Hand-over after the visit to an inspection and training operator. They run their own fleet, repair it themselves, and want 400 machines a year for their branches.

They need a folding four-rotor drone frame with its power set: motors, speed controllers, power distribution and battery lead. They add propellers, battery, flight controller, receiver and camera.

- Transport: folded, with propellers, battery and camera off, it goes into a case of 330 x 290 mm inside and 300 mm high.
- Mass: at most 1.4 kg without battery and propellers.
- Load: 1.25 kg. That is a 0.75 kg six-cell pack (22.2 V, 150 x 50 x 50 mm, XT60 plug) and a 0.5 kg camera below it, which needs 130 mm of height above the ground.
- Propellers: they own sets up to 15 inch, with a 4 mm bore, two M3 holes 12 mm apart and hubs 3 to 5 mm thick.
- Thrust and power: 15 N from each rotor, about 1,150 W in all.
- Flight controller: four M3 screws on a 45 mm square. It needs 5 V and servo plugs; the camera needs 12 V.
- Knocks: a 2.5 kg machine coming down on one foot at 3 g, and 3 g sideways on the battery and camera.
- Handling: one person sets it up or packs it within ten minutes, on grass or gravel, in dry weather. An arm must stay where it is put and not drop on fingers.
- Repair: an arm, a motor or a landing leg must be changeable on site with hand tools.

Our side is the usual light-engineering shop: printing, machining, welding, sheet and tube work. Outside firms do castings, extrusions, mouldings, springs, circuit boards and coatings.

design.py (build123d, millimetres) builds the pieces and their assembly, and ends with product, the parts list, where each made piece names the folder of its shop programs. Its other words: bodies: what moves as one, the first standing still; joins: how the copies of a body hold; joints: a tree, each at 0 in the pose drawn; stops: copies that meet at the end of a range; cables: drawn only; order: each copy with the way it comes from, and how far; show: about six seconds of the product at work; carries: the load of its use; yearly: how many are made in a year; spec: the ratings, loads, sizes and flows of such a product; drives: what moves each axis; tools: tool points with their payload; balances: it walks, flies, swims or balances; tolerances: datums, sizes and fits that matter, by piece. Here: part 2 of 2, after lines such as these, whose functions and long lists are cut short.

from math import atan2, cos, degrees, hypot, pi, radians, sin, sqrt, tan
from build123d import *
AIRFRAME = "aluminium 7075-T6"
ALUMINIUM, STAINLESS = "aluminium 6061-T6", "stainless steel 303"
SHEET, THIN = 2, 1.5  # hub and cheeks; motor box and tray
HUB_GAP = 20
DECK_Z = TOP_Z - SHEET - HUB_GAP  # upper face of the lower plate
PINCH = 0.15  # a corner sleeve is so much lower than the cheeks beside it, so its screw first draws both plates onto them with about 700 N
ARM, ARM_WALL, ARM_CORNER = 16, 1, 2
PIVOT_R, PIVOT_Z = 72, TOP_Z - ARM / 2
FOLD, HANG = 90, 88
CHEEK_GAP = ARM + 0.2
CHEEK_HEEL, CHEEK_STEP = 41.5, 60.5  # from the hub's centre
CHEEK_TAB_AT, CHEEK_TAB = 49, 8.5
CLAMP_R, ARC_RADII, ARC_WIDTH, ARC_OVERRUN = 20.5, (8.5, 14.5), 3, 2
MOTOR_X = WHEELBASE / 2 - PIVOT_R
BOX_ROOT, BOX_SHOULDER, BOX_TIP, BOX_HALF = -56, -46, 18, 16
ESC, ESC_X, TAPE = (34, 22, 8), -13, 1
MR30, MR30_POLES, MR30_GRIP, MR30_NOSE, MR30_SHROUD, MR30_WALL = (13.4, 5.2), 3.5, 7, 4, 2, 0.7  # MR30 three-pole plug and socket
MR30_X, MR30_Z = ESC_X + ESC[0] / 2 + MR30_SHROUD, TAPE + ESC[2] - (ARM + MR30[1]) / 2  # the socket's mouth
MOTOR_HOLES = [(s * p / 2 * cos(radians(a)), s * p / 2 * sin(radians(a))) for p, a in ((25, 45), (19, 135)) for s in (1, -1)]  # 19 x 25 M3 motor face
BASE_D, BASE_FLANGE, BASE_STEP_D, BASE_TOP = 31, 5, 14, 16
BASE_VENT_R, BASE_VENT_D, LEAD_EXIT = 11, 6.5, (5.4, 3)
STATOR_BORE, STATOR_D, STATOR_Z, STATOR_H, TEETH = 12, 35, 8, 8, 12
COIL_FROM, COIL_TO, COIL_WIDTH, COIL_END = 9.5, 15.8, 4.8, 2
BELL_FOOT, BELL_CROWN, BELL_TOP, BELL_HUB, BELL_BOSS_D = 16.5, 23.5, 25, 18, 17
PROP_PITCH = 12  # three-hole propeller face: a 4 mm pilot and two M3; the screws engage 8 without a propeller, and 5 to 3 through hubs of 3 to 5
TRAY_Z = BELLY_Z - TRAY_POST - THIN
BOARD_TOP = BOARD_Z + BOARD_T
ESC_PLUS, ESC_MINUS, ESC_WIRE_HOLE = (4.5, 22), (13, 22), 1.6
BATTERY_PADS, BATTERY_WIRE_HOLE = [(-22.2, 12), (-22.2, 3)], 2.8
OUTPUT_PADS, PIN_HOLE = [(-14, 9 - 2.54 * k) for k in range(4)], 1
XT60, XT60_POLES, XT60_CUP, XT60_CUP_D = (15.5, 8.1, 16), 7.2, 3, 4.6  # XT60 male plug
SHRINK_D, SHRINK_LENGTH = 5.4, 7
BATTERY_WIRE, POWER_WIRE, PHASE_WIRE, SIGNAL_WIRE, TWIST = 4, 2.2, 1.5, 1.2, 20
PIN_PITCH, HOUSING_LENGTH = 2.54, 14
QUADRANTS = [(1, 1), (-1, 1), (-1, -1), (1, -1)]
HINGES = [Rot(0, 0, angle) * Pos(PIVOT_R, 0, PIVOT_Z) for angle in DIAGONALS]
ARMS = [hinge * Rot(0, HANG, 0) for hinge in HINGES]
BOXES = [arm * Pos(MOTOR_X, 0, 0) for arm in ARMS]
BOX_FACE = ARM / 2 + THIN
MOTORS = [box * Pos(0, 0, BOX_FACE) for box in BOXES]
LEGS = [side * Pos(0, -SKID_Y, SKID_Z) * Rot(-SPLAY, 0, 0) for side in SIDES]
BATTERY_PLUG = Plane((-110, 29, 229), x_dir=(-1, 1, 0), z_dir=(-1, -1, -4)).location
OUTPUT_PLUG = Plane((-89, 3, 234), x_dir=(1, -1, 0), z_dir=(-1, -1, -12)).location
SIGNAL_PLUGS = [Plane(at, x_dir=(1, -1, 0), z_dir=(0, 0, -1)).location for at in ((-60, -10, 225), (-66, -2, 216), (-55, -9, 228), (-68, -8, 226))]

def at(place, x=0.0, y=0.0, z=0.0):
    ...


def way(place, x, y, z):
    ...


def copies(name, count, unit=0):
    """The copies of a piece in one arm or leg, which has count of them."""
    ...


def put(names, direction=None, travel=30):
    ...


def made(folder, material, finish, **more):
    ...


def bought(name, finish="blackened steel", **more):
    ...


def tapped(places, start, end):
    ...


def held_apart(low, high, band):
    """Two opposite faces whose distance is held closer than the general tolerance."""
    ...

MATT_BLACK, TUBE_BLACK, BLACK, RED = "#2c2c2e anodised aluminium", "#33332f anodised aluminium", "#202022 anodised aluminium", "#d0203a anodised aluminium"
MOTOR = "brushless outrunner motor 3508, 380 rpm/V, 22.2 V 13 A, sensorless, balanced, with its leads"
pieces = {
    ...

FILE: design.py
    "Arm tube": made("arm_tube", ALUMINIUM, TUBE_BLACK),  # square tube is stocked in 6061
    "Leg tube": made("leg_tube", AIRFRAME, TUBE_BLACK),
    "Skid": made("skid", AIRFRAME, TUBE_BLACK),
    "Hub standoff": made("hub_standoff", ALUMINIUM, "aluminium"),
    "Corner sleeve": made("corner_sleeve", ALUMINIUM, "aluminium"),
    "Board standoff": made("board_standoff", ALUMINIUM, "aluminium"),
    "Box spacer": made("box_spacer", ALUMINIUM, BLACK),
    "Stop spacer": made("stop_spacer", ALUMINIUM, RED),
    "Tray post": made("tray_post", ALUMINIUM, RED),
    "Hinge sleeve": made("hinge_sleeve", STAINLESS, "stainless steel"),
    "Detent washer": made("detent_washer", STAINLESS, "stainless steel"),
    "Box sleeve": made("box_sleeve", ALUMINIUM, "aluminium"),
    "Clamp sleeve": made("clamp_sleeve", ALUMINIUM, "aluminium"),
    "Red propeller cap": made("propeller_cap", ALUMINIUM, RED),
    "Black propeller cap": made("propeller_cap", ALUMINIUM, BLACK),
    "Leg bracket": made("leg_bracket", ALUMINIUM, BLACK),
    "Leg plug": made("leg_plug", ALUMINIUM, BLACK),
    "Leg insert": made("leg_insert", ALUMINIUM, "aluminium"),
    "T fitting": made("t_fitting", "PA6-GF30", "#262626 plastic"),
    "Foot": made("foot", "rubber EPDM", "black rubber"),
    "Power board": made("power_board", "FR4", "black plastic"),
    "Motor base": bought(MOTOR, BLACK, material="aluminium", grams=12, threads=tapped(MOTOR_HOLES, 0, BASE_FLANGE)),
    "Stator core": bought(MOTOR, "steel", material="electrical steel", grams=27),
    "Stator winding": bought(MOTOR, "copper", material="copper", grams=23),
    "Motor bell": bought(MOTOR, BLACK, material="aluminium", grams=22, threads=tapped([(s * PROP_PITCH / 2, 0) for s in (1, -1)], BELL_TOP, BELL_FOOT)),
    "Rotor magnets": bought(MOTOR, "nickel", material="neodymium", grams=12),
    "Motor shaft": bought(MOTOR, "stainless steel", material="stainless steel", grams=3),
    "Motor plug": bought("MR30 plug 3 pole 30 A", "#f0b828 plastic", material="PA6", grams=1.2),
    "Speed controller": bought("brushless speed controller 30 A, 6S 25.2 V, sensorless, sleeved, with its leads and an MR30 socket", "black plastic", grams=25),
    "Foam tape": bought("double-sided foam tape 32 x 20 x 1", "dark grey plastic", material="foam", grams=0.2),
    "Clamp spring": bought("disc spring stack, 6 x DIN 2093 8 x 3.2 x 0.3 in series, free length 3.3", "stainless steel", material="stainless spring steel 301", grams=0.6),
    "Cable tie": bought("cable tie 2.5 x 100", "black plastic", material="PA6", grams=0.2),
    "Shield fence": bought("tinned shield frame 36 x 34 x 3", "tin", material="steel", grams=1.5),
    "Bulk capacitor": bought("low-ESR electrolytic capacitor 1000 uF 35 V, 12.5 x 20", "#1f3fa0 plastic", grams=4),
    "Board spacer": bought("nylon spacer 3.2 x 5 x 4", "black plastic", material="PA6", grams=0.05),
    "Battery plug": bought("XT60 male plug 60 A", "#f0b828 plastic", material="PA6", grams=3.5),
    "Red shrink sleeve": bought("heat-shrink tube 6 x 7", "#c03830 rubber", material="rubber", grams=0.05),
    "Black shrink sleeve": bought("heat-shrink tube 6 x 7", "black rubber", material="rubber", grams=0.05),
    "Output plug": bought("socket housing 4 pole 2.54 mm, 3 A", "black plastic", material="PA6", grams=0.6),
    "Throttle plug": bought("servo plug 3 pole 2.54 mm", "black plastic", material="PA6", grams=0.5),
    "Battery strap": bought("hook-and-loop battery strap 20 x 300", "black fabric", material="fabric", grams=5),
    **{name: bought("ISO7380 M3x8, thread lock") for name in ("Tab screw", "Belly screw", "Tray screw", "Stop screw", "Leg screw", "T screw")},
    **{name: bought("ISO7380 M3x12, thread lock") for name in ("Bracket screw", "Board screw")},
    "Cap screw": bought("ISO7380 M3x10, thread lock"),
    "Motor screw": bought("ISO7380 M3x6, thread lock"),
    **{name: bought("ISO4762 M3x25") for name in ("Pivot bolt", "Box bolt")},
    "Clamp bolt": bought("ISO4762 M3x35"),  # a film of PTFE grease where it slides in its sleeve, washers and springs; the cheeks stay dry
    **{name: bought("ISO10511 M3", "zinc steel") for name in ("Pivot nut", "Clamp nut", "Box nut")},
    "Top screw": bought("ISO4762 M3x8, thread lock"),
    "Corner screw": bought("ISO4762 M3x30, thread lock"),  # 0.7 N m
    "Box screw": bought("ISO4762 M2x6, thread lock", "stainless steel"),
    "Seat screw": bought("ISO10642 M4x12, thread lock"),  # 2.5 N m
    "Skid screw": bought("TAPPING 2.2x6.5"),
    "Fork bolt": bought("ISO7380 M3x22"),
    "Fork nut": bought("ISO10511 M3"),
}

# The fold: an arm with its propeller weighs 21 N on the clamp bolt. With the nut as drawn the springs brake it with 40 N, and it is folded by hand, without tools.
# Level, both detents drop in: they hold from 100 N on (5 g), and let go at 170 to 340 N, which is 16 to 32 N at the motor. Thrust goes into the stop spacer.
# Two and a half turns more of the nut (0.7 N m) flatten the springs, shut the detents in and clamp the cheeks on the tube and its sleeve, for flight without play.
ABOVE, BELOW = [0, 0, 1], [0, 0, -1]
bodies, joins, joints, stops, drives, cheek_steps, arm_steps = {"hub": ["Hub plate-1"]}, [], [], [], [], [], []
for k, (hinge, arm, motor) in enumerate(zip(HINGES, ARMS, MOTORS)):
    n = k + 1
    one = lambda *names: [f"{name}-{n}" for name in names]
    cheeks, detents, stop_screws = (copies(name, 2, k) for name in ("Hinge cheek", "Detent washer", "Stop screw"))
    box_screws, prop_cap = copies("Box screw", 8, k), f"{('Red', 'Black')[k % 2]} propeller cap-{k // 2 + 1}"
    stator, rotor = one("Motor base", "Stator core", "Stator winding"), one("Motor bell", "Rotor magnets", "Motor shaft")
    bodies[f"arm {n}"] = [*one("Arm tube", "Clamp sleeve", "Clamp bolt", "Clamp spring", "Clamp nut", "Motor plate", "Box floor", "Box sleeve", "Box bolt", "Box nut", "Foam tape",
                               "Speed controller", "Motor plug"), *stator, *detents, *box_screws,
                          *copies("Vent panel", 2, k), *copies("Box spacer", 4, k), *copies("Motor screw", 4, k)]
    bodies[f"rotor {n}"] = [*rotor, prop_cap, *copies("Cap screw", 2, k)]
    joins += [[*one("Clamp sleeve", "Arm tube"), "glue"], [*one("Box sleeve", "Arm tube"), "glue"], [*one("Foam tape", "Box floor"), "glue"], [*one("Speed controller", "Foam tape"), "glue"],
              [*one("Motor plug", "Speed controller"), "press"],
              *[[cheek, "Hub plate-1", "glue"] for cheek in cheeks]]  # epoxy fills the lower slots, set in a jig; the upper plate stays removable
    joints += [{"name": f"fold {n}", "type": "hinge", "on": "hub", "moves": f"arm {n}", "at": at(hinge), "axis": way(hinge, 0, -1, 0), "range": [HANG - FOLD, HANG],
                "holds_by": [detents[0], cheeks[0]]},
               {"name": f"spin {n}", "type": "hinge", "on": f"arm {n}", "moves": f"rotor {n}", "at": at(motor, z=BASE_TOP / 2), "axis": way(motor, 0, 0, 1)}]
    stops += [{"joint": f"fold {n}", "at": HANG, "between": one("Arm tube", "Stop spacer")},
              {"joint": f"fold {n}", "at": HANG - FOLD, "between": [*one("Clamp bolt"), cheeks[0]]}]
    drives.append({"joint": f"spin {n}", "by": one("Stator core", "Rotor magnets"), "rated": 0.15, "peak": 0.32, "speed": 45000})  # 0.025 N m per ampere; 7,500 rpm
    up, down, left, right = way(arm, 0, 0, 1), way(arm, 0, 0, -1), way(arm, 0, 1, 0), way(arm, 0, -1, 0)
    cheek_steps += [
        {"group": f"cheeks {n}", "steps": [put(one("Stop spacer")), put(cheeks[:1], left), put(stop_screws[:1], left), put(cheeks[1:], right), put(stop_screws[1:], right)]},
        put([f"@cheeks {n}"], ABOVE)]
    arm_steps += [
        {"group": f"floor {n}", "steps": [put(one("Box floor")), put(one("Foam tape"), up), put(one("Speed controller"), up)]},
        {"group": f"arm unit {n}", "steps": [
            put(one("Motor plate")), put(copies("Box spacer", 4, k), down), put(box_screws[4:], up), put(stator + rotor, up), put(copies("Motor screw", 4, k), down),
            put([prop_cap], up), put(copies("Cap screw", 2, k), up), put(copies("Vent panel", 2, k), down), put(one("Arm tube"), down), put(one("Box sleeve"), down),
            put([f"@floor {n}"], down), put(box_screws[:4], down), put(one("Box bolt"), up, 40), put(one("Box nut"), down), put(one("Motor plug"), way(arm, 1, 0, 0), 16),
            put(one("Hinge sleeve", "Clamp sleeve"), left)]},
        put([f"@arm unit {n}"], way(hinge, 1, 0, 0), 45), put(one("Pivot bolt"), right, 30), put(one("Pivot nut"), left, 10),
        put(detents[:1], left, 10), put(one("Clamp bolt"), left, 40), put(detents[1:], right, 15), put(one("Clamp spring"), right, 15), put(one("Clamp nut"), right, 15)]

leg_steps = []
for k, leg in enumerate(LEGS):
    one = lambda *names: [f"{name}-{k + 1}" for name in names]
    feet, screws = (copies(name, 2, k) for name in ("Foot", "T screw"))
    joins += [[*one("Skid", "T fitting"), "glue"], [*one("Leg insert", "Leg tube"), "glue"], [*one("Leg plug", "Leg tube"), "glue"], *[[f, *one("Skid"), "press"] for f in feet]]
    up, down, left, right = way(leg, 0, 0, 1), way(leg, 0, 0, -1), way(leg, -1, 0, 0), way(leg, 1, 0, 0)
    leg_steps += [
        {"group": f"skid {k + 1}", "steps": [put(one("T fitting")), put(one("Skid"), right, 160), put(one("Skid screw"), way(leg, 0, 1, 0)), put(feet[:1], right), put(feet[1:], left)]},
        {"group": f"leg {k + 1}", "steps": [put(one("Leg tube")), put(one("Leg insert"), right), put(one("Leg plug"), up), put(one("Leg screw"), right),
                                            put([f"@skid {k + 1}"], down), put(screws[:1], right), put(screws[1:], left), put(one("Leg bracket"), ABOVE), put(one("Seat screw"), ABOVE)]},
        put([f"@leg {k + 1}"], BELOW), put(copies("Bracket screw", 4, k), BELOW), put(one("Fork bolt"), left), put(one("Fork nut"), right)]

SHRINKS = ["Red shrink sleeve-1", "Black shrink sleeve-1"]
joins += [["Shield fence-1", "Power board-1", "solder"], ["Bulk capacitor-1", "Power board-1", "solder"], ["Bulk capacitor-1", "Hub plate-1", "glue"],
          *[[name, "Battery plug-1", "press"] for name in SHRINKS], *[[name, "Hub plate-1", "tie"] for name in copies("Cable tie", 2)],
          *[[name, "Battery tray-1", "tie"] for name in copies("Battery strap", 2)]]  # the straps close on themselves by hook and loop
order = [
    put(["Hub plate-1"]), *cheek_steps, put(copies("Hub standoff", 10), ABOVE), put(copies("Belly screw", 2), BELOW), put(copies("Board spacer", 4), ABOVE),
    {"group": "board", "steps": [put(["Power board-1"]), put(["Shield fence-1"], ABOVE), put(["Bulk capacitor-1"], ABOVE)]}, put(["@board"], ABOVE),
    put(copies("Board standoff", 4), ABOVE), put(copies("Board screw", 4), BELOW), *leg_steps, *arm_steps,
    {"put": copies("Cable tie", 2), "in_place": "tied"},  # after the arms' leads are soldered to the board's edges, with the hub open from above
    put(copies("Corner sleeve", 4), ABOVE), put(["Hub plate-2"], ABOVE), put(copies("Top screw", 6), ABOVE), put(copies("Tab screw", 8), ABOVE),
    put(copies("Tray post", 4), BELOW), put(copies("Corner screw", 4), ABOVE, 40),
    {"group": "battery lead", "steps": [put(["Battery plug-1"]), put(SHRINKS, way(BATTERY_PLUG, 0, 0, -1))]},
    put(["@battery lead"], ABOVE, 70), put(["Output plug-1", *copies("Throttle plug", 4)], ABOVE, 70),  # they lie in the hub while it is shut, and are then drawn out of its window
    put(["Battery tray-1"], BELOW), put(copies("Tray screw", 4), BELOW), {"put": copies("Battery strap", 2), "in_place": "wound"}]

# Rails, and what hangs on them:
#   VBAT, 22.2 V (25.2 V full), 52 A peak: the buyer's six-cell pack, by the XT60 plug (60 A) and two 12 AWG leads to J1 of the power board.
#   Motors 1 to 4, 13 A peak each: J2 to J5, a red and a black 18 AWG lead inside the arm, the 30 A speed controller in the box, its MR30 socket (30 A), three 20 AWG phase leads to the winding.
#   Throttle 1 to 4: a twisted white (pulse) and black (ground) pair from each speed controller to a servo plug for the buyer's flight controller.
#   5 V 1.5 A and 12 V 1 A: step-down regulators U1 and U2, from J6 by two twisted pairs to the output plug.
#   There is no brake, encoder, fan, fuse or stop button: the drives stop on loss of the throttle pulse, or when the XT60 is pulled.
RED_WIRE, BLACK_WIRE, WHITE_WIRE = "#e04030 rubber", "black rubber", "white plastic"
WIRE_ENTRY, WIRE_LANE, CLAMP_LANE, ESC_Z = 4, -5, -5.5, TAPE + (ESC[2] - ARM) / 2  # in the arm
BEND, LOOP_Y, LOOP_Z, DIP_Z, CREST_Z = 7, 60, 266, 258, 267.3  # of the motors' supply leads in the hub
ARCH_Z, TIE_Z = BOARD_TOP + BEND + 0.2, DECK_Z + POWER_WIRE / 2
SPLIT = 8  # a twisted pair parts so far before its plug
WORLD = Location()


def point(body, place, spot, heading):
    return [body, at(place, *spot), way(place, *Vector(heading).normalized())]


def along(spots, first, last, phase=None):
    """Points on the hub along a smooth run; with a phase, one wire of a twisted pair."""
    run = Edge.make_spline([Vector(spot) for spot in spots], [Vector(first).normalized(), Vector(last).normalized()], scale=False)
    steps = round(run.length / (TWIST / 4 if phase is not None else 12))
    side, out = Vector(first).cross(Vector(0.3, 0.5, 0.8)), []
    for i in range(steps + 1):
        spot, heading = run @ (i / steps), run % (i / steps)
        side = (side - heading * side.dot(heading)).normalized()
        if phase is not None:
            turn, radius = radians(phase + 90 * i), 0.55 * SIGNAL_WIRE
            spot += (side * cos(turn) + heading.cross(side) * sin(turn)) * radius
            heading += (heading.cross(side) * cos(turn) - side * sin(turn)) * (2 * pi * radius / TWIST)
        out.append(point("hub", WORLD, spot, heading))
    return out


def bent(corners):
    """Points on the hub along straights that meet in bends of radius BEND."""
    corners = [Vector(corner) for corner in corners]
    ways = [(b - a).normalized() for a, b in zip(corners, corners[1:])]
    out = [point("hub", WORLD, corners[0], ways[0])]
    for corner, a, b in zip(corners[1:], ways, ways[1:]):
        half = radians(a.get_angle(b)) / 2
        out.append(point("hub", WORLD, corner - a * BEND * tan(half), a))
        out.append(point("hub", WORLD, corner + (b - a).normalized() * BEND * (1 / cos(half) - 1), a + b))
        out.append(point("hub", WORLD, corner + b * BEND * tan(half), b))
    return out


def down_the_arm(k, y, end_y, end_z):
    """In at the root's notch, under both hinge sleeves, past the box sleeve, to the speed controller."""
    spots = [(WIRE_ENTRY, y, WIRE_LANE), (CLAMP_R, y, CLAMP_LANE), (MOTOR_X / 2, y, end_z),
             (MOTOR_X + BOX_ROOT - 10, end_y, end_z), (MOTOR_X + ESC_X - ESC[0] / 2, end_y, end_z)]
    return [point(f"arm {k + 1}", ARMS[k], spot, (1, 0, 0)) for spot in spots]


def into(plug, x, back=0.0):
    return at(plug, x, 0, -back), way(plug, 0, 0, 1)


THROTTLE_RUNS = [  # from the plug up to the left window, and across the hub
    [(-62, -11, 248), (-60, -9, 264), (-51, 0, 279), (-40, 10, 278), (-32, 18, 269), (-26.5, 26.5, 266), (-14, 31, 266), (4, 29, 266), (20, 31, 266), (31, 29, 266)],
    [(-73, 2, 240), (-74, 6, 258), (-66, 11, 272), (-52, 13, 278), (-40, 12, 277), (-32, 17, 267)],
    [(-56, -9, 250), (-55, -7, 267), (-49, -3, 278), (-40, -4, 277), (-32, -12, 268), (-29, -26, 266)],
    [(-71, -8, 248), (-69, -8, 260), (-58, -9, 274), (-46, -8, 279), (-36, -13, 275), (-30, -20, 268), (-22, -29, 266), (-6, -34, 266), (10, -34, 266), (22, -31, 266), (31, -29, 266)]]
OUTPUT_RUN = [(-14, 5, 261.5), (-21, 4, 264), (-31, 3, 267), (-39, 4, 276), (-53, 4, 281), (-67, 3, 276), (-80, 4, 265), (-85, 4, 254)]
BATTERY_RUNS = [[(-30, 12, 266), (-38, 13, 276), (-50, 15, 286), (-64, 18, 290), (-80, 22, 285), (-95, 26, 271), (-106, 31, 251)],
                [(-30, 4, 266), (-38, 7, 275), (-48, 12, 281), (-60, 16, 282), (-77, 19, 276), (-93, 22, 264), (-102, 26, 248)]]
PLUS_LOOP, MINUS_LOOP = (  # corners from the solder land, over the window, through the tie, round under the tab and back to the cheek's heel
    [(*land, BOARD_TOP), (*land, ARCH_Z), (arch, 33.5, ARCH_Z), (tie, 43.5, TIE_Z), (tie, LOOP_Y, TIE_Z), (turn, LOOP_Y, LOOP_Z), (back, 46, LOOP_Z), (*foot, DIP_Z + 1)]
    for land, arch, tie, turn, back, foot in ((ESC_PLUS, 3.5, 1.2, 6.5, 10.5, (11, 34.5)), (ESC_MINUS, 8, 3.6, 9.2, 13, (13.6, 36.5))))

cables = []
for pad, run, pole, finish in zip(BATTERY_PADS, BATTERY_RUNS, (1, -1), (RED_WIRE, BLACK_WIRE)):
    end, heading = into(BATTERY_PLUG, pole * XT60_POLES / 2, SHRINK_LENGTH)
    cables.append({"d": BATTERY_WIRE, "finish": finish, "through": [
        *along([(*pad, BOARD_TOP), *run, end], (-0.6, 0, 1), heading), ["hub", *into(BATTERY_PLUG, pole * XT60_POLES / 2, XT60_CUP)]]})
for k, (sx, sy) in enumerate(QUADRANTS):
    hand, hinge, box, body = sx * sy, HINGES[k], BOXES[k], f"arm {k + 1}"
    gate = lambda r, t, z: (r - PIVOT_R, hand * t, z - PIVOT_Z)  # between the cheeks, beside the corner sleeve
    # Each supply lead is tied down beyond its solder joint and comes back in a free loop under the tab, of which the rising arm takes 9 mm.
    for loop, heel, t, lane, rise, finish in ((PLUS_LOOP, 35.5, 4, 2.2, -1.2, RED_WIRE), (MINUS_LOOP, 37, 6.4, 4.6, 1.2, BLACK_WIRE)):
        gates = [gate(heel, t, DIP_Z), gate(50, t, DIP_Z), gate(55, t, CREST_Z), gate(62, lane, CREST_Z)]
        cables.append({"d": POWER_WIRE, "finish": finish, "through": [
            *bent([*[(sx * x, sy * y, z) for x, y, z in loop], *[at(hinge, *spot) for spot in gates]]),
            *down_the_arm(k, hand * lane, hand * 4.8, ESC_Z + rise)]})
    end, heading = into(SIGNAL_PLUGS[k], 0, SPLIT)
    for phase, lane, pin, finish in ((0, -3.7, 1, WHITE_WIRE), (180, -5, -1, BLACK_WIRE)):
        inside = [[b, spot, [-v for v in d]] for b, spot, d in down_the_arm(k, hand * lane, hand * (lane - 0.5), ESC_Z)[::-1]]
        cables.append({"d": SIGNAL_WIRE, "finish": finish, "through": [
            *inside, *along([at(hinge, *gate(56, -4.8, 267.5)), *THROTTLE_RUNS[k][::-1], end], way(hinge, -1, 0, 0), heading, phase),
            ["hub", *into(SIGNAL_PLUGS[k], pin * PIN_PITCH)]]})
    back, coil = MR30_X + MR30_GRIP, BOX_FACE + STATOR_Z - COIL_END - PHASE_WIRE / 2
    for pole, finish in zip((-1, 0, 1), (BLACK_WIRE, RED_WIRE, BLACK_WIRE)):  # round the plate's tip, in a bow that lets the plug be drawn
        lane = pole * (PHASE_WIRE + 0.1)
        cables.append({"d": PHASE_WIRE, "finish": finish, "through": [
            point(body, box, (back, pole * MR30_POLES, MR30_Z), (1, 0, 0)), point(body, box, (back + (coil - MR30_Z) / 2, lane, (coil + MR30_Z) / 2), (0, 0, 1)),
            point(body, box, (back, lane, coil), (-1, 0, 0)), point(body, box, (BASE_VENT_R, lane, coil), (-1, 0, 0))]})
for i, (pad, finish) in enumerate(zip(OUTPUT_PADS, (RED_WIRE, BLACK_WIRE, RED_WIRE, BLACK_WIRE))):
    shift = Vector(0, 2.5 - 5 * (i // 2), 0)
    end, heading = into(OUTPUT_PLUG, (2 * (i // 2) - 1) * PIN_PITCH, SPLIT)
    cables.append({"d": SIGNAL_WIRE, "finish": finish, "through": [
        point("hub", WORLD, (*pad, BOARD_TOP), (0, 0, 1)), *along([*(Vector(spot) + shift for spot in OUTPUT_RUN[1:]), end], (-1, 0, 0.1), heading, 180 * i),
        ["hub", *into(OUTPUT_PLUG, (i - 1.5) * PIN_PITCH)]]})

CHEEK_SEAT = (CHEEK_TAB_AT + CHEEK_TAB / 2 + CHEEK_STEP) / 2 - PIVOT_R  # between tab and step, where the plates bear
tolerances = {
    "Hinge cheek": held_apart([CHEEK_SEAT, DECK_Z - PIVOT_Z, SHEET / 2], [CHEEK_SEAT, DECK_Z + HUB_GAP - PIVOT_Z, SHEET / 2], 0.07),
    **{name: held_apart([2, 0, -length / 2], [2, 0, length / 2], 0.03)
       for name, length in (("Corner sleeve", HUB_GAP - PINCH), ("Hinge sleeve", CHEEK_GAP), ("Clamp sleeve", ARM), ("Box sleeve", ARM))}}

product = {
    "name": "Folding quadcopter drone frame with power set",
    "yearly": 400,
    "pieces": pieces,
    "bodies": bodies,
    "joins": joins,
    "joints": joints,
    "stops": stops,
    "drives": drives,
    "tools": [{"on": "Battery tray-1", "at": [0, 0, TRAY_Z + THIN], "payload_kg": 1.25}],  # a 0.75 kg pack and 0.5 kg of camera
    "balances": True,  # it flies, once the buyer has fitted propellers, battery and flight controller
    "cables": cables,
    "order": order,
    "tolerances": tolerances,
    "show": [{"move": {f"fold {n}": HANG for n in (1, 2, 3, 4)}, "seconds": 2},
             {"move": {f"spin {n}": (-1) ** n * 2160 for n in (1, 2, 3, 4)}, "seconds": 3, "steady": True},
             {"move": {f"fold {n}": 0 for n in (1, 2, 3, 4)}, "seconds": 1.5}],
    "carries": [{"on": ["Battery tray-1"], "newtons": 12.5}],
    "spec": {"grams": 1290,
             "volts": 22.2, "watts": 1150,
             "loads": [{"joint": "fold 1", "newtons": 15},  # a rotor's full thrust
                       {"joint": "spin 1", "newton_metres": 0.32},
                       {"on": "Battery tray-1", "newtons": 37, "way": [1, 0, 0]},  # battery and camera in a side jolt of 3 g
                       {"on": "Foot-1", "newtons": 74, "way": [0, 0, 1]}]},  # 2.5 kg landing on one foot at 3 g
}
